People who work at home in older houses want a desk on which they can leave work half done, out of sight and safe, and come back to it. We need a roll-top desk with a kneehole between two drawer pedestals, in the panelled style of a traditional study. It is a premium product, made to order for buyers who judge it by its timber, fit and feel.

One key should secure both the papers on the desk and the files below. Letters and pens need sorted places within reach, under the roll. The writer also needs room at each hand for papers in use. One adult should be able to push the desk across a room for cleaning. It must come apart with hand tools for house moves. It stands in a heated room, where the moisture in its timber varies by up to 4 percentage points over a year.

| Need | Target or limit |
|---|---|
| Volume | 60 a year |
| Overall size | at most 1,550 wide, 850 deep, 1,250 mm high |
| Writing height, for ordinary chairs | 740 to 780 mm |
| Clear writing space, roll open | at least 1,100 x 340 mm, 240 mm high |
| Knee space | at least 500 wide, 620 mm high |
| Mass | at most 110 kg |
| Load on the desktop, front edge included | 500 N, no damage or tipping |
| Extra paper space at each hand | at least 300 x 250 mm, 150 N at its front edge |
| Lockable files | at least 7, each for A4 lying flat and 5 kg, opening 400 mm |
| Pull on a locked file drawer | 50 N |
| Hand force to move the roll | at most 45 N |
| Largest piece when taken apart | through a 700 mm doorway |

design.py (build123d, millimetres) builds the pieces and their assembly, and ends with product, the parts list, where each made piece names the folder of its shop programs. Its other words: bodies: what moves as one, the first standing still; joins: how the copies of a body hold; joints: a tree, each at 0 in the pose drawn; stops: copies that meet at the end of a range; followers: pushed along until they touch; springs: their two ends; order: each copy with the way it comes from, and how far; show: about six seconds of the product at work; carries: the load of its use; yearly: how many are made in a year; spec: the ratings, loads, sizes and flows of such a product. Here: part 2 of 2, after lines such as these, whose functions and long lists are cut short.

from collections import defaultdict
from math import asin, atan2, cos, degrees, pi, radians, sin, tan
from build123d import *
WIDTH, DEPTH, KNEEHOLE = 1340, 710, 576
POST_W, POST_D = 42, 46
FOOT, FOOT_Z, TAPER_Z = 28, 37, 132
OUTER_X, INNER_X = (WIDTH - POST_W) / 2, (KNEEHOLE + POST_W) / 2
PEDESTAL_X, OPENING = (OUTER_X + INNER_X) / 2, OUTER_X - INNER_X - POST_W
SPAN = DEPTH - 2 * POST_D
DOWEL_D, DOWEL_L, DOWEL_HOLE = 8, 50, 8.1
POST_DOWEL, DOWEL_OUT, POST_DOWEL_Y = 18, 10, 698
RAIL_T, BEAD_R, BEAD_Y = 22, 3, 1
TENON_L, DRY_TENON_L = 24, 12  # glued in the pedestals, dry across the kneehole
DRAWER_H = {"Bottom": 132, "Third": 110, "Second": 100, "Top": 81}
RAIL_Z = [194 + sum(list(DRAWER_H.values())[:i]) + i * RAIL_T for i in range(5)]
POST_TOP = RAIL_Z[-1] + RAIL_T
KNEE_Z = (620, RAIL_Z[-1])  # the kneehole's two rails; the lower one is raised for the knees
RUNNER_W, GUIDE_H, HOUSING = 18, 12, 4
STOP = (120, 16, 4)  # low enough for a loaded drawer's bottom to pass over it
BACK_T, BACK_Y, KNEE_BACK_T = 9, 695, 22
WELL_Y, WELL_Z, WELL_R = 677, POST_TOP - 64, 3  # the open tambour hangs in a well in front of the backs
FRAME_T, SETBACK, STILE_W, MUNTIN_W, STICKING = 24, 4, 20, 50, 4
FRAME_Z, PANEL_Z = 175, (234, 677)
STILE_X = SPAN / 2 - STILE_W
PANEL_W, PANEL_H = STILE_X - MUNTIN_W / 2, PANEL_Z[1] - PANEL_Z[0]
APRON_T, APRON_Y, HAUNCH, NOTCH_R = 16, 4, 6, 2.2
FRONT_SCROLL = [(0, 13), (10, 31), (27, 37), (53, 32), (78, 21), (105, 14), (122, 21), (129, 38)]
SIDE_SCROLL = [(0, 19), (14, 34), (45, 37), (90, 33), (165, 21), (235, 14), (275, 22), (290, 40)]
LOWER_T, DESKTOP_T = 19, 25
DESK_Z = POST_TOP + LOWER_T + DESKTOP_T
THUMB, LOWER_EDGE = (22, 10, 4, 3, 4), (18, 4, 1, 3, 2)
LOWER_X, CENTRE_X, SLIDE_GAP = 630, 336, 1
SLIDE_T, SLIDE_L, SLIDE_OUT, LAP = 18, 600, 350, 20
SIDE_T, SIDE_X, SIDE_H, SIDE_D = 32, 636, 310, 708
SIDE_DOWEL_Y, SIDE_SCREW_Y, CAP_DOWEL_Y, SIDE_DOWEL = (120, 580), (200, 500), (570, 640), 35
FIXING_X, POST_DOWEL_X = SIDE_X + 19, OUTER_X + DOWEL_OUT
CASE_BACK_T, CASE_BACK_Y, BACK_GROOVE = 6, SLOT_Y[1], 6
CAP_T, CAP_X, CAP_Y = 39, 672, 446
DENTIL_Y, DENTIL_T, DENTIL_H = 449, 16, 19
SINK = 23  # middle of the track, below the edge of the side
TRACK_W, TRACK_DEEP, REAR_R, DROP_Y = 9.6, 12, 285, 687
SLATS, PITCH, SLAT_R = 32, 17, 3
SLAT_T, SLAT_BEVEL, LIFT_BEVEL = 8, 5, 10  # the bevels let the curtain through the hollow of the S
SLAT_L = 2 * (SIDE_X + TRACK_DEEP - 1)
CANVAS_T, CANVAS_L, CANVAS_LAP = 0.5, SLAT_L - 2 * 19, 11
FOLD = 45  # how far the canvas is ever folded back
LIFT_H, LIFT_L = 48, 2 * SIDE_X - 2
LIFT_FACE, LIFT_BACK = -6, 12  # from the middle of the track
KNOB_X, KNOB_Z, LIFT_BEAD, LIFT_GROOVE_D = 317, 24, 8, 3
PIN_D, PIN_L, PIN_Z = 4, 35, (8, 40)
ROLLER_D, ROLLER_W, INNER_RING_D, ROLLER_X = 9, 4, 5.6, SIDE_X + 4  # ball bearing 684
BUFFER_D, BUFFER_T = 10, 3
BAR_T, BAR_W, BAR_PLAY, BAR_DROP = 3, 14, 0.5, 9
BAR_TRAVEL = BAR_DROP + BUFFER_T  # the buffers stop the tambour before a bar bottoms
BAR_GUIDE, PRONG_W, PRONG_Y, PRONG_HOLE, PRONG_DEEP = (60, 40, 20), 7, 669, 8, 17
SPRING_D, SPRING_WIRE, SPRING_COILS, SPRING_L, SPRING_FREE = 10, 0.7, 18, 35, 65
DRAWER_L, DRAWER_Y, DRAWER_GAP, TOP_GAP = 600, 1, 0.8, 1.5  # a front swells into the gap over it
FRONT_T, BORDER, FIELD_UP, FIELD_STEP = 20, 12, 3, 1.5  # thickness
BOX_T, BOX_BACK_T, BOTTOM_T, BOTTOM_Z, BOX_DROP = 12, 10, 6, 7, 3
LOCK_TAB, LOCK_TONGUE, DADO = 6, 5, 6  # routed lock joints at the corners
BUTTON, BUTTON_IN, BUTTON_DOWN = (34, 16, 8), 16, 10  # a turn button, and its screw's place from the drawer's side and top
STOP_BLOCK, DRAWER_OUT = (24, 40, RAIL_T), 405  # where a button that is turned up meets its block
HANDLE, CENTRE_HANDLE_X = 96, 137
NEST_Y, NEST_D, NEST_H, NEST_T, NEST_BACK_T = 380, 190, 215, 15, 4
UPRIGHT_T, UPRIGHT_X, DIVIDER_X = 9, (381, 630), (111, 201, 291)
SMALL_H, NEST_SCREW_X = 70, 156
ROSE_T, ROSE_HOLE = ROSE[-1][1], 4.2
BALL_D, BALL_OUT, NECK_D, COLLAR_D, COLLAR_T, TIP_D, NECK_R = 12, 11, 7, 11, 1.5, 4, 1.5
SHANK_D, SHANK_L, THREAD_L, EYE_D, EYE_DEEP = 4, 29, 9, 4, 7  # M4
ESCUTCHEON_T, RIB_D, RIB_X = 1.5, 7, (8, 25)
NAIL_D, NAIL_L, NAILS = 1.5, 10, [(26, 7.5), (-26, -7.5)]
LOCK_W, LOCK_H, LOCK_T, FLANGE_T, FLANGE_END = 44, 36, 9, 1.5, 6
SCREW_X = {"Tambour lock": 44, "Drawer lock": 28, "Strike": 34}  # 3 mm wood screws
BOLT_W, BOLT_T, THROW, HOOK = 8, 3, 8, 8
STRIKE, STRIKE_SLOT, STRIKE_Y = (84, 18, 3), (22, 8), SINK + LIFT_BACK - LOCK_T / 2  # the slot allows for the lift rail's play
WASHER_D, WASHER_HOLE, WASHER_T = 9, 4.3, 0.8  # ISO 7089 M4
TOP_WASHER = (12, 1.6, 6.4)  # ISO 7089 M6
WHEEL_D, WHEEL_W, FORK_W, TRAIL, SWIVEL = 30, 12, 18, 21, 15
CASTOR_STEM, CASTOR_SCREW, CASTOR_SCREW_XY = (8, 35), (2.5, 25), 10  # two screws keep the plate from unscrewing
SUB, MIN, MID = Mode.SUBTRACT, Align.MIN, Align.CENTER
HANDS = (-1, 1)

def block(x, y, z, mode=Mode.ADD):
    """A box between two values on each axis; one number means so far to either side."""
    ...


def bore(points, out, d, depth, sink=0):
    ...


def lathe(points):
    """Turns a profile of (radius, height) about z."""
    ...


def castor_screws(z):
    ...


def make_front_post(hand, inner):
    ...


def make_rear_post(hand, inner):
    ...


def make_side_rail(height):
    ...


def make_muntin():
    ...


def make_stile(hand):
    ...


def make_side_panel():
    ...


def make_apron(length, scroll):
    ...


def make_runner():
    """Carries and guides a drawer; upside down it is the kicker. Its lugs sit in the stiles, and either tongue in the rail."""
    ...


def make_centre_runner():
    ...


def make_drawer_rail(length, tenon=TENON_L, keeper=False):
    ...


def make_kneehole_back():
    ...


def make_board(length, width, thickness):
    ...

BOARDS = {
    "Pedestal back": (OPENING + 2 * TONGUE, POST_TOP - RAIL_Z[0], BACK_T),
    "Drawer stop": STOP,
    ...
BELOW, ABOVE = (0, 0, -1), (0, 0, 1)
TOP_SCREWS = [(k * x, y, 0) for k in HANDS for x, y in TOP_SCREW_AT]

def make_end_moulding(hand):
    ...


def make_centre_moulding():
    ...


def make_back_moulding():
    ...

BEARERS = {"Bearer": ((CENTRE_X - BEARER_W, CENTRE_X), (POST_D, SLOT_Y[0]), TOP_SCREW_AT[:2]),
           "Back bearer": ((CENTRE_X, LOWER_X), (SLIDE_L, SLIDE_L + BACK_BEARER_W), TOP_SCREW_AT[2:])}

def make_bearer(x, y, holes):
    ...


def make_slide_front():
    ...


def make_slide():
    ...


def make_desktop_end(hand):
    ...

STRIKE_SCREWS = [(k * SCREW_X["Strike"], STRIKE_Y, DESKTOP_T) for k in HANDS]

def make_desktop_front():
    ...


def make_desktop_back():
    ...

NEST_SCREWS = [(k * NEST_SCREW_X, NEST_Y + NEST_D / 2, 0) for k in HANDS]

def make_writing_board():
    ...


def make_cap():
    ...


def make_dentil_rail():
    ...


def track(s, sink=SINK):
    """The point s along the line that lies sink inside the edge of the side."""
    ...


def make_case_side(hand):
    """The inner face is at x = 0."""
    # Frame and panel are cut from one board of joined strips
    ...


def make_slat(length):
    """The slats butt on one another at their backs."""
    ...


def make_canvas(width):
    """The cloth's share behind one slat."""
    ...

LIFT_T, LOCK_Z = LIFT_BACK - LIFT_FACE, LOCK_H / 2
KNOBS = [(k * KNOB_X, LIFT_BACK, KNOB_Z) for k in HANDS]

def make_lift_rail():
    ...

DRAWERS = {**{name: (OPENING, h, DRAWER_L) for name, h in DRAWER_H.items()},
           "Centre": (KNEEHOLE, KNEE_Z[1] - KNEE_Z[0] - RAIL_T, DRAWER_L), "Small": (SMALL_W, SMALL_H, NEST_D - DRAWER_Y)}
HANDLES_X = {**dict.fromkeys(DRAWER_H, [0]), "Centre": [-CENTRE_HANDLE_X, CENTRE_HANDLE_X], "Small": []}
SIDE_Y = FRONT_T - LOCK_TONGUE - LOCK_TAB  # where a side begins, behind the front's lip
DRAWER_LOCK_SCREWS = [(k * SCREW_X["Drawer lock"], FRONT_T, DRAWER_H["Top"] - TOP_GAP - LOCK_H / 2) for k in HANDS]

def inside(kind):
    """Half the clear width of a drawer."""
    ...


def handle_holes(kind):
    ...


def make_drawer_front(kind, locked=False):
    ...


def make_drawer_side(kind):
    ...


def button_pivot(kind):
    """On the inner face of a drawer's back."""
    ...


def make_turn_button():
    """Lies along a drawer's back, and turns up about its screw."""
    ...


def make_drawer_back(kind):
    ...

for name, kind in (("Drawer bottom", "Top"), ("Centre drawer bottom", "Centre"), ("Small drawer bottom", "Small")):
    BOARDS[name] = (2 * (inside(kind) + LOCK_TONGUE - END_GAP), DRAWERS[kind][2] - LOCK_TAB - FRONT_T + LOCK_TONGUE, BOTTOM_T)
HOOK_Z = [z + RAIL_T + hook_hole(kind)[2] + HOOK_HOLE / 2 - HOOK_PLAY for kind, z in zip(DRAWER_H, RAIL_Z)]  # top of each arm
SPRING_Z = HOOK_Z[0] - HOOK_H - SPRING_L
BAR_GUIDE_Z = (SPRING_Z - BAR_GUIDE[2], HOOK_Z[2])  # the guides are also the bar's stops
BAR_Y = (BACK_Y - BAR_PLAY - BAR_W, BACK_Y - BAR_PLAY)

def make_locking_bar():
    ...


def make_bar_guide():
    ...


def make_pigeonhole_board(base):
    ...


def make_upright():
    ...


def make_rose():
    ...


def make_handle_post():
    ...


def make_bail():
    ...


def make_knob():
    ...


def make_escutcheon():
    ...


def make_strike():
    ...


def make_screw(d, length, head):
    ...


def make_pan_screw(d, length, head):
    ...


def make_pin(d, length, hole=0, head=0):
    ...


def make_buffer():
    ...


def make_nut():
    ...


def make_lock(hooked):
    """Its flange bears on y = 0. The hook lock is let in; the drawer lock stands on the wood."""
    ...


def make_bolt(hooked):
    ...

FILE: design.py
def make_castor_plate():
    with BuildPart() as p:
        block(FOOT / 2 + 2, FOOT / 2 + 2, (FOOT_Z - 2, FOOT_Z))
        block(FOOT / 2, FOOT / 2, (FOOT_Z - 4, FOOT_Z))
        lathe([(0, FOOT_Z - 8), (6, FOOT_Z - 8), (6, FOOT_Z - 6.5), (CASTOR_STEM[0] / 2, FOOT_Z - 6.5), (CASTOR_STEM[0] / 2, FOOT_Z + CASTOR_STEM[1]), (0, FOOT_Z + CASTOR_STEM[1])])
        bore(castor_screws(FOOT_Z - 4), BELOW, CASTOR_SCREW[0] + 0.2, 4, sink=2 * CASTOR_SCREW[0])
    return p.part


def make_castor_fork():
    top, axle = FOOT_Z - 4, (-TRAIL, WHEEL_D / 2)
    with BuildPart() as p:
        with BuildSketch(Plane.YZ):
            Polygon((10, top), (-10, top), (-TRAIL - 3, axle[1] + 4), (-TRAIL + 3, axle[1] - 4.5), (-3, top - 11), (10, top - 8), align=None)
            with Locations(axle):
                Circle(6)
        extrude(amount=FORK_W / 2, both=True)
        block(WHEEL_W / 2 + 0.3, (-2 * TRAIL, 7), (0, top - 2.4), SUB)
        bore([(0, 0, top)], ABOVE, CASTOR_STEM[0] + 0.1, 3)
        with Locations((0, *axle)):
            Cylinder(2, FORK_W + 2, rotation=(0, 90, 0))
    return p.part


def make_castor_wheel():
    with BuildPart() as p:
        with Locations((0, -TRAIL, WHEEL_D / 2)):
            Cylinder(WHEEL_D / 2, WHEEL_W, rotation=(0, 90, 0))
            fillet(p.edges().filter_by(GeomType.CIRCLE), 3)
            Cylinder(2.05, WHEEL_W, rotation=(0, 90, 0), mode=SUB)
    return p.part


# ---- How the tambour lies in its track

def on_canvas(s):
    """Where the backs of two slats meet: so far outside a bend that their middles lie in the track."""
    before, at, after = (Vector(track(s + k * PITCH / 2, SINK + SLAT_T / 2)) for k in (-1, 0, 1))
    return 2 * at - (before + after) / 2


def next_on(line, s, point, step):
    """Goes on or back along a line from about s, to a step from the point."""
    s += step
    for _ in range(20):
        s += step - (Vector(line(s)) - point).length * step / abs(step)
    return s, Vector(line(s))


def rail_way(s):
    """The way the lift rail points when its top is at about s: its rollers are both in the track."""
    low = s - LIFT_H + PIN_Z[0]
    roller = Vector(track(low))
    return roller, (next_on(track, low, roller, PIN_Z[1] - PIN_Z[0])[1] - roller).normalized()


def rail_top(s):
    roller, up = rail_way(s)
    return roller + up * (LIFT_H - PIN_Z[0]) + up.rotate(Axis.Z, -90) * SLAT_T / 2


def headings(s, folds):
    return [degrees(atan2(way.Y, way.X)) for way in [rail_way(s)[1]] + [b - a for a, b in zip(folds, folds[1:])]]


SHUT = [(LIFT_H, rail_top(LIFT_H))]
for _ in range(SLATS):
    SHUT.append(next_on(on_canvas, *SHUT[-1], PITCH))
FOLDS = [point for _, point in SHUT]
LIES = headings(LIFT_H, FOLDS)
LEAD = 28  # the slat that never leaves the rear sweep
LINKS = ["lift rail"] + ["tambour" if i == LEAD else f"slat {i}" for i in range(1, SLATS + 1)]
REAR_CENTRE = Vector(DROP_Y - REAR_R, SIDE_H - SINK - REAR_R)
# Open, the slats behind that one hang plumb, and the last lands on the buffers.
ARM, LANDS = FOLDS[LEAD] - REAR_CENTRE, WELL_Z + BUFFER_T - DESK_Z + (SLATS - LEAD) * PITCH
OPEN = degrees(atan2(ARM.Y, ARM.X) + asin((REAR_CENTRE.Y - LANDS) / ARM.length))


def rolled(angle):
    """The joints' values when the tambour has gone so many degrees round the rear sweep."""
    s = SHUT[LEAD - 1][0] + radians(angle) * ARM.length
    folds = [REAR_CENTRE + (p - REAR_CENTRE).rotate(Axis.Z, -angle) for p in FOLDS[LEAD - 1:LEAD + 1]]
    for line in [on_canvas] * (LEAD - 2) + [rail_top]:
        s, point = next_on(line, s, folds[0], -PITCH)
        folds.insert(0, point)
    change = [now - shut for now, shut in zip(headings(s, folds) + [max(lie - angle, -90) for lie in LIES[LEAD + 1:]], LIES)]
    values = [b - a for a, b in zip(change, change[1:])]
    values.insert(LEAD, -angle)
    return {name: round(value, 3) for name, value in zip(LINKS, values)}


# ---- Putting it together
PLACES, BODIES = defaultdict(list), defaultdict(list, frame=[])
JOINS, JOINTS, STOPS, SPRINGS, FOLLOWERS, ORDER = [], [], [], [], [], []
FRONT, REAR, X_AXIS = (0, -1, 0), (0, 1, 0), (1, 0, 0)
UPRIGHT_PLY, ALONG_Y, AGAINST_Y, UPSIDE_DOWN = Rot(90, 0, 0), Rot(-90, 0, 0), Rot(90, 0, 0), Rot(180, 0, 0)
HAND = {-1: "Left", 1: "Right"}


def fit(steps, piece, places, way=ABOVE, travel=80, glue=(), body="frame"):
    """Puts copies of a piece in their places in one step, and gives their names."""
    names = [f"{piece}-{len(PLACES[piece]) + i + 1}" for i in range(len(places))]
    PLACES[piece] += places
    BODIES[body] += names
    JOINS.extend([name, other, "glue"] for name in names for other in glue)
    steps.append({"put": list(names), "from": way, "travel": travel})
    return names


def unit(steps, name, its_steps, way, travel, **more):
    """Puts in what has been built aside."""
    steps += [{"group": name, "steps": its_steps}, {"put": ["@" + name], "from": way, "travel": travel, **more}]


def together(steps, count):
    """The last steps were the parts of one bought unit."""
    steps[-count:] = [{**steps[-1], "put": [name for step in steps[-count:] for name in step["put"]]}]


def joint(name, kind, on, at, axis, **more):
    JOINTS.append({"name": name, "type": kind, "on": on, "moves": name, "at": at, "axis": axis, **more})


def frame_place(x, hand):
    return Plane((x + hand * (POST_W / 2 - SETBACK), DEPTH / 2, 0), x_dir=(0, hand, 0), z_dir=(hand, 0, 0)).location


def runner_place(z):
    return Pos(0, z) if z < RAIL_Z[-1] else Pos(0, POST_TOP) * Rot(0, 0, 180)


def pedestal_side(x, hand):
    s, at = [], frame_place(x, hand)
    low = fit(s, "Bottom side rail", [at * Pos(0, PANEL_Z[0])])
    muntin = fit(s, "Muntin", [at * Pos(0, sum(PANEL_Z) / 2)], glue=low)
    fit(s, "Side panel", [at * Pos(k * (MUNTIN_W + PANEL_W) / 2, PANEL_Z[0]) for k in HANDS], ABOVE, 500, muntin)  # fast at one edge, free to swell at the other
    top = fit(s, "Top side rail", [at * Pos(0, PANEL_Z[1]) * Rot(0, 0, 180)], glue=muntin)
    stiles = {k * hand: fit(s, f"{HAND[k]} stile", [at * Pos(k * STILE_X, 0)], (0, k * hand, 0), glue=low + top) for k in HANDS}
    apron = fit(s, "Side apron", [at * Pos(0, FRAME_Z)], BELOW, 30, low)
    runners = fit(s, "Runner", [at * Pos(0, 0, -FRAME_T) * runner_place(z) for z in RAIL_Z], (-hand, 0, 0), glue=stiles[-1] + stiles[1])
    if hand > 0:
        for z, runner in zip(RAIL_Z[1:], runners[1:]):
            stop_block(s, x, z, [runner])
    where = f"{HAND[1 if x > 0 else -1]} {'outer' if x * hand > 0 else 'inner'}"
    posts = [fit(s, f"{where} {end} post", [Pos(x, (DEPTH + k * (DEPTH - POST_D)) / 2)], (0, k, 0), glue=stiles[k] + apron)[0] for k, end in ((-1, "front"), (1, "rear"))]
    return s, posts, top, runners


def castor(steps, x, y):
    n, swung = len(PLACES["Castor plate"]) + 1, Pos(x, y) * Rot(0, 0, SWIVEL)
    for piece, at, body in (("Castor plate", Pos(x, y), "frame"), ("Castor fork", swung, f"swivel {n}"), ("Castor wheel", swung, f"wheel {n}")):
        fit(steps, piece, [at], BELOW, 30, body=body)
    together(steps, 3)
    fit(steps, "Castor screw", [Pos(x, y) * Pos(p) * UPSIDE_DOWN for p in castor_screws(FOOT_Z - 4)], BELOW, 40)
    joint(f"swivel {n}", "hinge", "frame", (x, y, FOOT_Z - 5), ABOVE)
    joint(f"wheel {n}", "hinge", f"swivel {n}", tuple((swung * Pos(0, -TRAIL, WHEEL_D / 2)).position), tuple(swung.x_axis.direction))


def stop_behind(steps, x, z, rail):
    fit(steps, "Drawer stop", [Pos(x, DRAWER_Y + FRONT_T + STOP[1] / 2, z + RAIL_T)], travel=20, glue=rail)


def stop_block(steps, x, z, runner):
    """Sits on the runner over a drawer's right side, in the way of the drawer's button. The post there is at x."""
    button = DRAWER_Y + DRAWER_L - LOCK_TAB - BOX_BACK_T - BUTTON[2]
    at = Pos(x - POST_W / 2 - RUNNER_W - STOP_BLOCK[0] / 2, button - DRAWER_OUT - STOP_BLOCK[1] / 2, z)
    fit(steps, "Stop block", [at], (-1, 0, 0), glue=runner)


def locking_back(steps, side, posts):
    """The pedestal's back, with the locking bar in its guides."""
    s, x, name = [], side * PEDESTAL_X, f"{HAND[side].lower()} bar"
    bar, = fit(s, "Locking bar", [Pos(x, 0)], body=name)
    spring, = fit(s, "Bar spring", [Pos(x, PRONG_Y, SPRING_Z)], BELOW)
    guides = fit(s, "Bar guide", [Pos(x, 0, BAR_GUIDE_Z[0])], BELOW) + fit(s, "Bar guide", [Pos(x, 0, BAR_GUIDE_Z[1])], FRONT, 60)
    fit(s, "Pedestal back", [Pos(x, BACK_Y + BACK_T, (RAIL_Z[0] + POST_TOP) / 2) * UPRIGHT_PLY], REAR, glue=[*guides, *posts])
    unit(steps, f"{HAND[side]} pedestal's back", s, X_AXIS, 330)
    joint(name, "slide", "frame", (x, sum(BAR_Y) / 2, HOOK_Z[1]), ABOVE, range=[-BAR_TRAVEL, 0])
    STOPS.extend({"joint": name, "at": at, "between": [bar, guide]} for at, guide in ((-BAR_TRAVEL, guides[0]), (0, guides[-1])))
    SPRINGS.append({"copy": spring, "from": ["frame", (x, PRONG_Y, SPRING_Z)], "to": [name, (x, PRONG_Y, SPRING_Z + SPRING_L)]})
    FOLLOWERS.append({"joint": name, "between": [bar, f"Slat-{SLATS - 1}"], "toward": 1})


def bearer(steps, piece, side, glue):
    x, y, _ = BEARERS[piece]
    return fit(steps, piece, [Pos(0, (side < 0) * sum(y), POST_TOP) * Rot(0, 0, 90 - 90 * side)], glue=glue)

def pedestal(side):
    s, x, sides = [], side * PEDESTAL_X, {k: pedestal_side(side * PEDESTAL_X + k * (OPENING + POST_W) / 2, k) for k in HANDS}
    (_, outer_posts, outer_rail, outer_runners), (_, inner_posts, inner_rail, inner_runners) = sides[side], sides[-side]
    front, rear = zip(outer_posts, inner_posts)
    unit(s, f"{HAND[side]} pedestal's left side", sides[-1][0], ABOVE, 80)
    rails = []
    for z, runners in zip(RAIL_Z, zip(outer_runners, inner_runners)):
        rails += fit(s, "Lock rail" if (side, z) == (-1, RAIL_Z[-1]) else "Drawer rail", [Pos(x, 0, z + RAIL_T / 2)], X_AXIS, glue=front + runners)
        if z < RAIL_Z[-1]:
            stop_behind(s, x, z, rails[-1:])
    fit(s, "Front apron", [Pos(x, APRON_Y, RAIL_Z[0]) * UPRIGHT_PLY], X_AXIS, 330, [*front, rails[0]])
    locking_back(s, side, rear)
    unit(s, f"{HAND[side]} pedestal's right side", sides[1][0], X_AXIS, 80)
    for k in HANDS:
        for y in (POST_D / 2, DEPTH - POST_D / 2):
            castor(s, x + k * (OPENING + POST_W) / 2, y)
    dowel = fit(s, "Dowel", [Pos(side * POST_DOWEL_X, POST_DOWEL_Y, POST_TOP - POST_DOWEL)], glue=rear[:1])
    fit(s, f"{HAND[side]} end moulding", [Pos(0, 0, POST_TOP)], glue=dowel + outer_rail)
    bearer(s, "Bearer", side, inner_rail)
    back, = bearer(s, "Back bearer", side, outer_runners[-1:] + inner_runners[-1:])
    fit(s, "Buffer", [Pos(side * INNER_X, WELL_Y + WELL_R + BUFFER_D / 2, WELL_Z) * UPSIDE_DOWN], glue=rear[1:])
    slide(s, side, rails[-1], back)
    return s


def slide(steps, side, rail, back):
    """It is laid in from above; with the top on, the block under it keeps it from coming out."""
    s, name, at = [], f"{HAND[side].lower()} slide", Pos(side * (LOWER_X + CENTRE_X) / 2, 0, POST_TOP)
    board = fit(s, "Slide", [at], body=name)
    fit(s, "Slide front", [at], glue=board, body=name)
    stop, = fit(s, "Drawer stop", [at * Pos(0, POST_D + SLIDE_OUT + STOP[1] / 2, -STOP[2])], BELOW, 20, board, name)
    unit(steps, name, s, ABOVE, 80)
    joint(name, "slide", "frame", tuple(at.position), FRONT, range=[0, SLIDE_OUT])
    STOPS.extend([{"joint": name, "at": 0, "between": [*board, back]}, {"joint": name, "at": SLIDE_OUT, "between": [stop, rail]}])

def base():
    """The kneehole frame sits dry in the two pedestals, so with the top off the three come apart."""
    unit(ORDER, "left pedestal", pedestal(-1), ABOVE, 80)
    s = []
    rails = fit(s, "Kneehole rail", [Pos(0, 0, KNEE_Z[0] + RAIL_T / 2)])
    stop_behind(s, 0, KNEE_Z[0], rails)
    rails += fit(s, "Kneehole rail", [Pos(0, 0, KNEE_Z[1] + RAIL_T / 2)])
    runners = [name for z, rail in zip(KNEE_Z, rails) for name in
               fit(s, "Centre runner", [frame_place(k * INNER_X, -k) * runner_place(z) for k in HANDS], REAR, glue=[rail])]
    stop_block(s, INNER_X, KNEE_Z[1], runners[-1:])
    fit(s, "Kneehole back", [Pos(0, DEPTH - POST_D)], REAR, glue=runners)
    fit(s, "Centre moulding", [Pos(0, 0, POST_TOP)], glue=rails[1:])
    unit(ORDER, "kneehole frame", s, X_AXIS, 80)
    unit(ORDER, "right pedestal", pedestal(1), X_AXIS, 80)


def lock(steps, piece, at, body, name, axis):
    fit(steps, piece, [at], REAR, body=body)
    fit(steps, piece + " bolt", [at], REAR, body=name)
    together(steps, 2)
    fit(steps, "Lock screw", [at * Pos(k * SCREW_X[piece], FLANGE_T) * ALONG_Y for k in HANDS], REAR, 30, body=body)
    joint(name, "slide", body, tuple(at.position), axis, range=[0, THROW])


def knobs(steps, places, thickness, body):
    fit(steps, "Knob screw", [at * ALONG_Y for at in places], REAR, 40, body=body)
    fit(steps, "Knob", [at * Pos(0, -thickness) * AGAINST_Y for at in places], FRONT, 40, body=body)


def lift_rail(s):
    """Two rollers at each end keep it from cocking when the knobs are lifted."""
    at, body = Pos(0, SINK, DESK_Z), "lift rail"
    rail = fit(s, "Lift rail", [at], body=body)
    for n, (k, z) in enumerate((k, z) for k in HANDS for z in PIN_Z):
        on_pin, name = at * Pos(k * ROLLER_X, 0, z) * Rot(0, 90 * k, 0), f"roller {n + 1}"
        pin = fit(s, "Guide pin", [on_pin * Pos(0, 0, SLAT_L / 2 - ROLLER_X - PIN_L)], (k, 0, 0), 40, rail, body)
        JOINS.append([*pin, *fit(s, "Roller hub", [on_pin], (k, 0, 0), 20, body=body), "press"])
        fit(s, "Roller", [on_pin], (k, 0, 0), 20, body=name)
        together(s, 2)
        joint(name, "hinge", body, tuple(on_pin.position), X_AXIS)
    knobs(s, [at * Pos(p) for p in KNOBS], LIFT_T, body)
    lock(s, "Tambour lock", at * Pos(0, LIFT_BACK, LOCK_Z), body, "tambour bolt", X_AXIS)
    face = at * Pos(0, LIFT_FACE, KNOB_Z)
    fit(s, "Escutcheon", [face], FRONT, body=body)
    fit(s, "Escutcheon pin", [face * Pos(x, -ESCUTCHEON_T, z) * ALONG_Y for x, z in NAILS], FRONT, 20, body=body)
    return fit(s, "Canvas lap", [at * Pos(0, SLAT_T / 2, LIFT_H - CANVAS_LAP / 2) * ALONG_Y], REAR, 20, rail, body)[0]


def tambour(steps):
    """Its weight keeps it shut; open, the hanging tail outweighs the rest."""
    s = []
    cloth = [lift_rail(s)]
    for i, (a, b) in enumerate(zip(FOLDS, FOLDS[1:]), 1):
        middle = (a + b) / 2
        at, bend = Pos(0, middle.X, DESK_Z + middle.Y) * Rot(LIES[i], 0, 0), LIES[i] - LIES[i - 1]
        out = at.z_axis.direction
        # The first slat stops short of the tracks, so the wide lift rail can swing it out in the bends.
        slat = fit(s, "Slat" if i > 1 else "Link slat", [at * Pos(0, 0, SLAT_T / 2)], tuple(out), 20, body=LINKS[i])
        cloth += fit(s, "Canvas", [at * UPSIDE_DOWN], tuple(-out), 20, slat + cloth[-1:], LINKS[i])
        on, moves = (i, i - 1) if i <= LEAD else (i - 1, i)
        limits = (-FOLD, SLAT_BEVEL + (SLAT_BEVEL if i > 1 else LIFT_BEVEL))
        joint(LINKS[moves], "hinge", LINKS[on], (0, a.X, DESK_Z + a.Y), (moves - on, 0, 0), range=[round(limit - bend, 1) for limit in limits], limp=True, flexes=cloth[moves])
    # There is no pivot: this slat slides in the rear sweep of the tracks, and so turns about its centre
    joint("tambour", "hinge", "frame", (0, REAR_CENTRE.X, DESK_Z + REAR_CENTRE.Y), X_AXIS, range=[-round(OPEN, 3), 0], limp=True)
    steps += [{"group": "curtain", "steps": s}, {"put": ["@curtain"], "in_place": "threaded"}]


def pigeonholes(steps):
    s, at = [], Pos(0, NEST_Y + NEST_D / 2, DESK_Z)
    low = fit(s, "Pigeonhole base", [at])
    walls = [fit(s, "Upright", [at * Pos(k * x, 0) * Rot(0, 0, 0 if (k > 0) == (x == UPRIGHT_X[0]) else 180) for x in UPRIGHT_X], glue=low) for k in HANDS]
    dividers = fit(s, "Divider", [at * Pos(k * x - UPRIGHT_T / 2, 0, NEST_H / 2) * Rot(0, 90, 0) for k in HANDS for x in DIVIDER_X], glue=low)
    for k, pair in zip(HANDS, walls):
        fit(s, "Shelf", [at * Pos(k * sum(UPRIGHT_X) / 2, 0, NEST_T + SMALL_H)], FRONT, 200, pair)
    top = fit(s, "Pigeonhole top", [at * Pos(0, 0, NEST_H) * UPSIDE_DOWN], glue=walls[0] + walls[1] + dividers)
    fit(s, "Pigeonhole back", [at * Pos(0, NEST_D / 2 + NEST_BACK_T, NEST_H / 2) * UPRIGHT_PLY], REAR, glue=low + top)
    unit(steps, "pigeonholes", s, ABOVE, 80)
    for k in HANDS:
        drawer(steps, f"{HAND[k].lower()} small drawer", "Small", k * sum(UPRIGHT_X) / 2, NEST_Y, DESK_Z + NEST_T)


def case(steps):
    """It is glued up, and the tambour is fed tail first into the open front ends of its tracks."""
    s, at = [], Pos(0, 0, DESK_Z)
    cap = fit(s, "Cap", [at * Pos(0, 0, SIDE_H)])
    fit(s, "Dentil rail", [at * Pos(0, DENTIL_Y, SIDE_H - DENTIL_H)], BELOW, 30, cap)
    # The back hangs from the cap, loose in the sides' grooves and the desktop's rebate, so the sides can swell.
    fit(s, "Case back", [at * Pos(0, CASE_BACK_Y + CASE_BACK_T, SIDE_H + BACK_GROOVE - BOARDS["Case back"][1] / 2) * UPRIGHT_PLY], BELOW, glue=cap)
    for k in HANDS:
        dowels = fit(s, "Dowel", [at * Pos(k * FIXING_X, y, SIDE_H - DOWEL_L / 2) for y in CAP_DOWEL_Y], BELOW, glue=cap)
        fit(s, f"{HAND[k]} case side", [at * Pos(k * SIDE_X, 0)], BELOW, 330, dowels)
    tambour(s)
    unit(steps, "case", s, ABOVE, 330)


def top():
    """The case sits dry on the desktop and the desktop dry on the pedestals. Only screws hold them."""
    s, at, on_desk = [], Pos(0, 0, DESK_Z - DESKTOP_T), Pos(0, 0, DESK_Z)
    board = fit(s, "Writing board", [at])
    front = fit(s, "Desktop front", [at], FRONT, glue=board)
    ends = {-1: fit(s, "Left desktop end", [at], (-1, 0, 0), glue=board + front)}
    back = fit(s, "Desktop back", [at], X_AXIS, glue=ends[-1])
    ends[1] = fit(s, "Right desktop end", [at], X_AXIS, glue=board + front + back)
    fit(s, "Back moulding", [Pos(0, 0, POST_TOP)], BELOW, glue=back)
    fit(s, "Strike", [on_desk * Pos(0, STRIKE_Y)])
    fit(s, "Lock screw", [at * Pos(p) for p in STRIKE_SCREWS])
    for k in HANDS:
        fit(s, "Dowel", [on_desk * Pos(k * FIXING_X, y, SIDE_DOWEL - DOWEL_L) for y in SIDE_DOWEL_Y], glue=ends[k])
    pigeonholes(s)
    fit(s, "Pigeonhole screw", [at * Pos(p) * UPSIDE_DOWN for p in NEST_SCREWS], BELOW, 50)
    case(s)
    fit(s, "Case screw", [at * Pos(k * FIXING_X, y) * UPSIDE_DOWN for k in HANDS for y in SIDE_SCREW_Y], BELOW)
    unit(ORDER, "top", s, ABOVE, 80)
    for piece, z in (("Top washer", 0), ("Top screw", TOP_WASHER[1])):
        fit(ORDER, piece, [Pos(x, y, POST_TOP - z) * UPSIDE_DOWN for x, y, _ in TOP_SCREWS], BELOW, 50)


def handle(steps, at, body):
    s, bail, foot = [], f"bail {len(PLACES['Bail']) + 1}", at * Pos(0, -ROSE_T)
    fit(s, "Bail", [foot * Pos(0, -BALL_OUT)], body=bail)
    for k in HANDS:
        fit(s, "Handle post", [foot * Pos(k * HANDLE / 2, 0) * AGAINST_Y * Rot(0, 0, 90 + 90 * k)], (k, 0, 0), 20, body=body)
    fit(s, "Rose", [at * Pos(k * HANDLE / 2, 0) * AGAINST_Y for k in HANDS], REAR, 40, body=body)
    unit(steps, bail, s, FRONT, 40)
    for piece, y in (("Washer", FRONT_T), ("Nut", FRONT_T + WASHER_T)):
        fit(steps, piece, [at * Pos(k * HANDLE / 2, y) * ALONG_Y for k in HANDS], REAR, 20, body=body)
    joint(bail, "hinge", body, tuple((foot * Pos(0, -BALL_OUT)).position), X_AXIS, slack=True)


def drawer(steps, name, kind, x, y, z, locked=False, bar=None):
    """Drawers pull right out, the large ones with their buttons down, as here; those that a bar hooks, once the tambour is open."""
    s, at, (_, height, length) = [], Pos(x, y + DRAWER_Y, z), DRAWERS[kind]
    joint(name, "slide", "frame", (x, y, z), FRONT, range=[0, length], comes_out=True, **({"after": ROLLED_BACK} if bar else {}))
    front = fit(s, "Lock drawer front" if locked else f"{kind} drawer front", [at], body=name)
    for across in HANDLES_X[kind]:
        handle(s, at * Pos(across, 0, height / 2), name)
    if kind == "Small":
        knobs(s, [at * Pos(p) for p in handle_holes(kind)], FRONT_T, name)
    if locked:
        lock(s, "Drawer lock", at * Pos(0, *DRAWER_LOCK_SCREWS[0][1:]), name, "drawer bolt", ABOVE)
    side, place = f"{kind} drawer side", at * Pos(0, (length + SIDE_Y) / 2)
    left = fit(s, side, [place * Rot(0, 0, 180) * Pos(inside(kind), 0)], (-1, 0, 0), 30, front, name)
    back = fit(s, f"{kind} drawer back", [at * Pos(0, length - LOCK_TAB)], X_AXIS, 30, left, name)
    if kind != "Small":  # turned up once the drawer is in, the button keeps it from coming out
        pivot, button = at * Pos(0, length - LOCK_TAB) * Pos(button_pivot(kind)), f"{name} button"
        fit(s, "Turn button", [pivot], FRONT, 20, body=button)
        fit(s, "Lock screw", [pivot * Pos(0, -BUTTON[2]) * AGAINST_Y], FRONT, 30, body=name)
        joint(button, "hinge", name, tuple(pivot.position), REAR, range=[-108, 96])  # from the drawer's side to the runner above
    fit(s, side, [place * Pos(inside(kind), 0)], X_AXIS, 30, front + back, name)
    bottom = "Drawer bottom" if kind in DRAWER_H else f"{kind} drawer bottom"
    fit(s, bottom, [at * Pos(0, length - LOCK_TAB - BOARDS[bottom][1] / 2, BOTTOM_Z)], REAR, length, back, name)
    unit(steps, name, s, FRONT, length + 30, **({"aside": {bar: (0, 0, -BAR_DROP)}} if bar else {}))


ROLLED_BACK = rolled(OPEN)
base()
top()
for n, k in enumerate(HANDS, 1):
    for kind, z in zip(DRAWER_H, RAIL_Z):
        drawer(ORDER, f"{HAND[k]} {kind} drawer".lower(), kind, k * PEDESTAL_X, 0, z + RAIL_T, (k, kind) == (-1, "Top"), f"Locking bar-{n}")
drawer(ORDER, "centre drawer", "Centre", 0, 0, KNEE_Z[0] + RAIL_T)

if __name__ == "__main__":
    def copies(name, piece):
        return [place * piece for place in PLACES[name]]

    def boards(name):
        return copies(name, make_board(*BOARDS[name]))

    assembly = Compound(children=[
        *copies("Left outer front post", make_front_post(-1, inner=False)),  # Left outer front post
        *copies("Left outer rear post", make_rear_post(-1, inner=False)),  # Left outer rear post
        *copies("Left inner front post", make_front_post(1, inner=True)),  # Left inner front post
        *copies("Left inner rear post", make_rear_post(1, inner=True)),  # Left inner rear post
        *copies("Right outer front post", make_front_post(1, inner=False)),  # Right outer front post
        *copies("Right outer rear post", make_rear_post(1, inner=False)),  # Right outer rear post
        *copies("Right inner front post", make_front_post(-1, inner=True)),  # Right inner front post
        *copies("Right inner rear post", make_rear_post(-1, inner=True)),  # Right inner rear post
        *copies("Bottom side rail", make_side_rail(PANEL_Z[0] - FRAME_Z)),  # Bottom side rail
        *copies("Top side rail", make_side_rail(POST_TOP - PANEL_Z[1])),  # Top side rail
        *copies("Muntin", make_muntin()),  # Muntin
        *copies("Left stile", make_stile(-1)),  # Left stile
        *copies("Right stile", make_stile(1)),  # Right stile
        *copies("Side panel", make_side_panel()),  # Side panel
        *copies("Side apron", make_apron(SPAN, SIDE_SCROLL)),  # Side apron
        *copies("Front apron", make_apron(OPENING, FRONT_SCROLL)),  # Front apron
        *copies("Runner", make_runner()),  # Runner
        *copies("Centre runner", make_centre_runner()),  # Centre runner
        *copies("Drawer rail", make_drawer_rail(OPENING)),  # Drawer rail
        *copies("Lock rail", make_drawer_rail(OPENING, keeper=True)),  # Lock rail
        *copies("Kneehole rail", make_drawer_rail(KNEEHOLE, DRY_TENON_L)),  # Kneehole rail
        *copies("Kneehole back", make_kneehole_back()),  # Kneehole back
        *boards("Pedestal back"),  # Pedestal back
        *boards("Drawer stop"),  # Drawer stop
        *boards("Stop block"),  # Stop block
        *copies("Bearer", make_bearer(*BEARERS["Bearer"])),  # Bearer
        *copies("Back bearer", make_bearer(*BEARERS["Back bearer"])),  # Back bearer
        *copies("Locking bar", make_locking_bar()),  # Locking bar
        *copies("Bar guide", make_bar_guide()),  # Bar guide
        *copies("Bar spring", make_pin(SPRING_D, SPRING_L, hole=SPRING_D - 2 * SPRING_WIRE)),  # Bar spring
        *copies("Left end moulding", make_end_moulding(-1)),  # Left end moulding
        *copies("Right end moulding", make_end_moulding(1)),  # Right end moulding
        *copies("Centre moulding", make_centre_moulding()),  # Centre moulding
        *copies("Back moulding", make_back_moulding()),  # Back moulding
        *copies("Slide front", make_slide_front()),  # Slide front
        *copies("Slide", make_slide()),  # Slide
        *copies("Left desktop end", make_desktop_end(-1)),  # Left desktop end
        *copies("Right desktop end", make_desktop_end(1)),  # Right desktop end
        *copies("Desktop front", make_desktop_front()),  # Desktop front
        *copies("Desktop back", make_desktop_back()),  # Desktop back
        *copies("Writing board", make_writing_board()),  # Writing board
        *copies("Left case side", make_case_side(-1)),  # Left case side
        *copies("Right case side", make_case_side(1)),  # Right case side
        *boards("Case back"),  # Case back
        *copies("Cap", make_cap()),  # Cap
        *copies("Dentil rail", make_dentil_rail()),  # Dentil rail
        *copies("Lift rail", make_lift_rail()),  # Lift rail
        *copies("Link slat", make_slat(LIFT_L)),  # Link slat
        *copies("Slat", make_slat(SLAT_L)),  # Slat
        *copies("Canvas lap", make_canvas(CANVAS_LAP)),  # Canvas lap
        *copies("Canvas", make_canvas(PITCH)),  # Canvas
        *copies("Pigeonhole base", make_pigeonhole_board(base=True)),  # Pigeonhole base
        *copies("Pigeonhole top", make_pigeonhole_board(base=False)),  # Pigeonhole top
        *copies("Upright", make_upright()),  # Upright
        *boards("Divider"),  # Divider
        *boards("Shelf"),  # Shelf

        *boards("Pigeonhole back"),  # Pigeonhole back
        *copies("Bottom drawer front", make_drawer_front("Bottom")),  # Bottom drawer front
        *copies("Bottom drawer side", make_drawer_side("Bottom")),  # Bottom drawer side
        *copies("Bottom drawer back", make_drawer_back("Bottom")),  # Bottom drawer back
        *copies("Third drawer front", make_drawer_front("Third")),  # Third drawer front
        *copies("Third drawer side", make_drawer_side("Third")),  # Third drawer side
        *copies("Third drawer back", make_drawer_back("Third")),  # Third drawer back
        *copies("Second drawer front", make_drawer_front("Second")),  # Second drawer front
        *copies("Second drawer side", make_drawer_side("Second")),  # Second drawer side
        *copies("Second drawer back", make_drawer_back("Second")),  # Second drawer back
        *copies("Top drawer front", make_drawer_front("Top")),  # Top drawer front
        *copies("Top drawer side", make_drawer_side("Top")),  # Top drawer side
        *copies("Top drawer back", make_drawer_back("Top")),  # Top drawer back
        *copies("Centre drawer front", make_drawer_front("Centre")),  # Centre drawer front
        *copies("Centre drawer side", make_drawer_side("Centre")),  # Centre drawer side
        *copies("Centre drawer back", make_drawer_back("Centre")),  # Centre drawer back
        *copies("Turn button", make_turn_button()),  # Turn button
        *copies("Lock drawer front", make_drawer_front("Top", locked=True)),  # Lock drawer front
        *boards("Drawer bottom"),  # Drawer bottom
        *boards("Centre drawer bottom"),  # Centre drawer bottom
        *copies("Bail", make_bail()),  # Bail
        *copies("Handle post", make_handle_post()),  # Handle post
        *copies("Rose", make_rose()),  # Rose
        *copies("Knob", make_knob()),  # Knob
        *copies("Escutcheon", make_escutcheon()),  # Escutcheon
        *copies("Strike", make_strike()),  # Strike
        *copies("Small drawer front", make_drawer_front("Small")),  # Small drawer front
        *copies("Small drawer side", make_drawer_side("Small")),  # Small drawer side
        *copies("Small drawer back", make_drawer_back("Small")),  # Small drawer back
        *boards("Small drawer bottom"),  # Small drawer bottom
        *copies("Dowel", make_pin(DOWEL_D, DOWEL_L)),  # Dowel
        *copies("Guide pin", make_pin(PIN_D, PIN_L)),  # Guide pin
        *copies("Roller hub", make_pin(INNER_RING_D, ROLLER_W, hole=PIN_D)),  # Roller hub
        *copies("Roller", make_pin(ROLLER_D, ROLLER_W, hole=INNER_RING_D + 0.1)),  # Roller
        *copies("Buffer", make_buffer()),  # Buffer
        *copies("Escutcheon pin", make_pin(NAIL_D, NAIL_L, head=3)),  # Escutcheon pin
        *copies("Washer", make_pin(WASHER_D, WASHER_T, hole=WASHER_HOLE)),  # Washer
        *copies("Nut", make_nut()),  # Nut
        *copies("Knob screw", make_screw(4, 30, 9)),  # Knob screw
        *copies("Lock screw", make_screw(3, 16, 6)),  # Lock screw
        *copies("Case screw", make_screw(5, 60, 10)),  # Case screw
        *copies("Top washer", make_pin(*TOP_WASHER)),  # Top washer
        *copies("Top screw", make_pan_screw(4.8, 38, 9.1)),  # Top screw
        *copies("Castor screw", make_screw(*CASTOR_SCREW, 5)),  # Castor screw
        *copies("Pigeonhole screw", make_screw(4, 35, 8)),  # Pigeonhole screw
        *copies("Tambour lock", make_lock(hooked=True)),  # Tambour lock
        *copies("Tambour lock bolt", make_bolt(hooked=True)),  # Tambour lock bolt
        *copies("Drawer lock", make_lock(hooked=False)),  # Drawer lock
        *copies("Drawer lock bolt", make_bolt(hooked=False)),  # Drawer lock bolt
        *copies("Castor plate", make_castor_plate()),  # Castor plate
        *copies("Castor fork", make_castor_fork()),  # Castor fork
        *copies("Castor wheel", make_castor_wheel()),  # Castor wheel
    ])

CASTOR, DESK_LOCK, TILL_LOCK = "brass screw-and-plate castor, 30 mm china wheel, 35 kg", "roll-top hook lock 44 mm, 24 mm to the pin, 100 mm flange", "drawer lock 44 mm"  # the locks come with keys
OLD_BRASS, DARK_BRASS, POLISHED = "#9c8850 brass", "#4a443c brass", "#b4662e mahogany"
BOUGHT = {
    "Dowel": {"bought": "fluted beech dowel 8 x 50", "material": "beech", "finish": "beech"},
    "Guide pin": {"bought": "ISO2338 4x35"},  # m6, so tight in its bearing; its glue is epoxy
    **dict.fromkeys(("Roller hub", "Roller"), {"bought": "BEARING 684"}),
    **dict.fromkeys(("Canvas lap", "Canvas"), {"bought": "one cloth of 10 oz cotton duck, 1256 x 555", "material": "fabric", "finish": "#cfc4a4 fabric"}),
    "Buffer": {"bought": "FOOT 10x3"},
    "Escutcheon pin": {"bought": "brass escutcheon nail 1.5 x 10", "material": "brass", "finish": "brass"},
    "Washer": {"bought": "ISO7089 M4"},
    "Nut": {"bought": "ISO4032 M4"},
    "Knob screw": {"bought": "ISO10642 M4x30"},
    "Lock screw": {"bought": "WOOD 3x16"},
    "Case screw": {"bought": "WOOD 5x60"},
    "Top washer": {"bought": "ISO7089 M6"},
    "Top screw": {"bought": "TAPPING 4.8x38"},
    "Castor screw": {"bought": "WOOD 2.5x25"},
    "Pigeonhole screw": {"bought": "WOOD 4x35"},
    **{name + part: {"bought": sold, "material": "brass", "finish": "brass"} for name, sold in (("Tambour lock", DESK_LOCK), ("Drawer lock", TILL_LOCK)) for part in ("", " bolt")},
    "Castor plate": {"bought": CASTOR, "material": "brass", "finish": OLD_BRASS,
                     "threads": [{"male": True, "d": CASTOR_STEM[0], "pitch": -2.5, "from": [0, 0, FOOT_Z], "to": [0, 0, FOOT_Z + CASTOR_STEM[1]]}]},
    "Castor fork": {"bought": CASTOR, "material": "brass", "finish": OLD_BRASS},
    "Castor wheel": {"bought": CASTOR, "material": "porcelain", "finish": "#d8d0bc plastic", "grams": 19},
}
BRASS = {"Bail": "brass CC754S", "Handle post": "brass C360", "Rose": "brass C360", "Knob": "brass C360", "Escutcheon": "brass CC754S", "Strike": "brass C260"}
PLYWOOD = ("pedestal back", "kneehole back", "case back", "pigeonhole back", "writing board", "slide", "drawer bottom")  # veneered where it shows
STEEL = {"Locking bar": "mild steel S235", "Bar spring": "spring steel"}
OAK = ("runner", "bearer", "bar guide", "drawer stop", "stop block", "turn button", "drawer side", "drawer back")
THREADS = {"Handle post": [{"male": True, "d": SHANK_D, "pitch": 0.7, "from": [0, 0, THREAD_L - SHANK_L], "to": [0, 0, -SHANK_L]}]}


# Tracks, slat ends and runners are bare, and are waxed by hand at assembly
def made(name):
    kind = name.lower()
    material = (BRASS | STEEL).get(name) or ("plywood poplar" if kind.endswith(PLYWOOD) else "oak" if kind.endswith(OAK) else "mahogany")
    finish = DARK_BRASS if name == "Escutcheon" else OLD_BRASS if name in BRASS else "zinc steel" if name in STEEL else "oak" if kind.endswith((*OAK, "bottom")) else POLISHED
    return {"folder": kind.replace(" ", "_"), "material": material, "finish": finish, **({"threads": THREADS[name]} if name in THREADS else {})}


STEPS = 26
PULLED = {"left top drawer": 200, "left bottom drawer": 380, "right second drawer": 320, "centre drawer": 260, "right slide": 300, "left small drawer": 110}
PULLED.update({j["name"]: -60 for j in JOINTS if j.get("slack") and j["on"] in PULLED})
product = {
    "name": "Roll-top pedestal desk",
    "yearly": 60,
    "pieces": {name: BOUGHT.get(name) or made(name) for name in PLACES},
    "bodies": BODIES,
    "joins": JOINS,
    "joints": JOINTS,
    "stops": STOPS,
    "springs": SPRINGS,
    "followers": FOLLOWERS,
    "order": ORDER,
    "show": [*[{"move": rolled(OPEN * (i + 1) / STEPS), "seconds": 0.12, "steady": True} for i in range(STEPS)],
             {"move": PULLED, "seconds": 1.5}, {"move": dict.fromkeys(PULLED, 0), "seconds": 1.2}],
    "carries": [{"on": ["Writing board-1"], "newtons": 500}],
    "spec": {"size": [2 * (CAP_X + THUMB[0]), DEPTH + 2 * THUMB[0], DESK_Z + SIDE_H + CAP_T]},
}
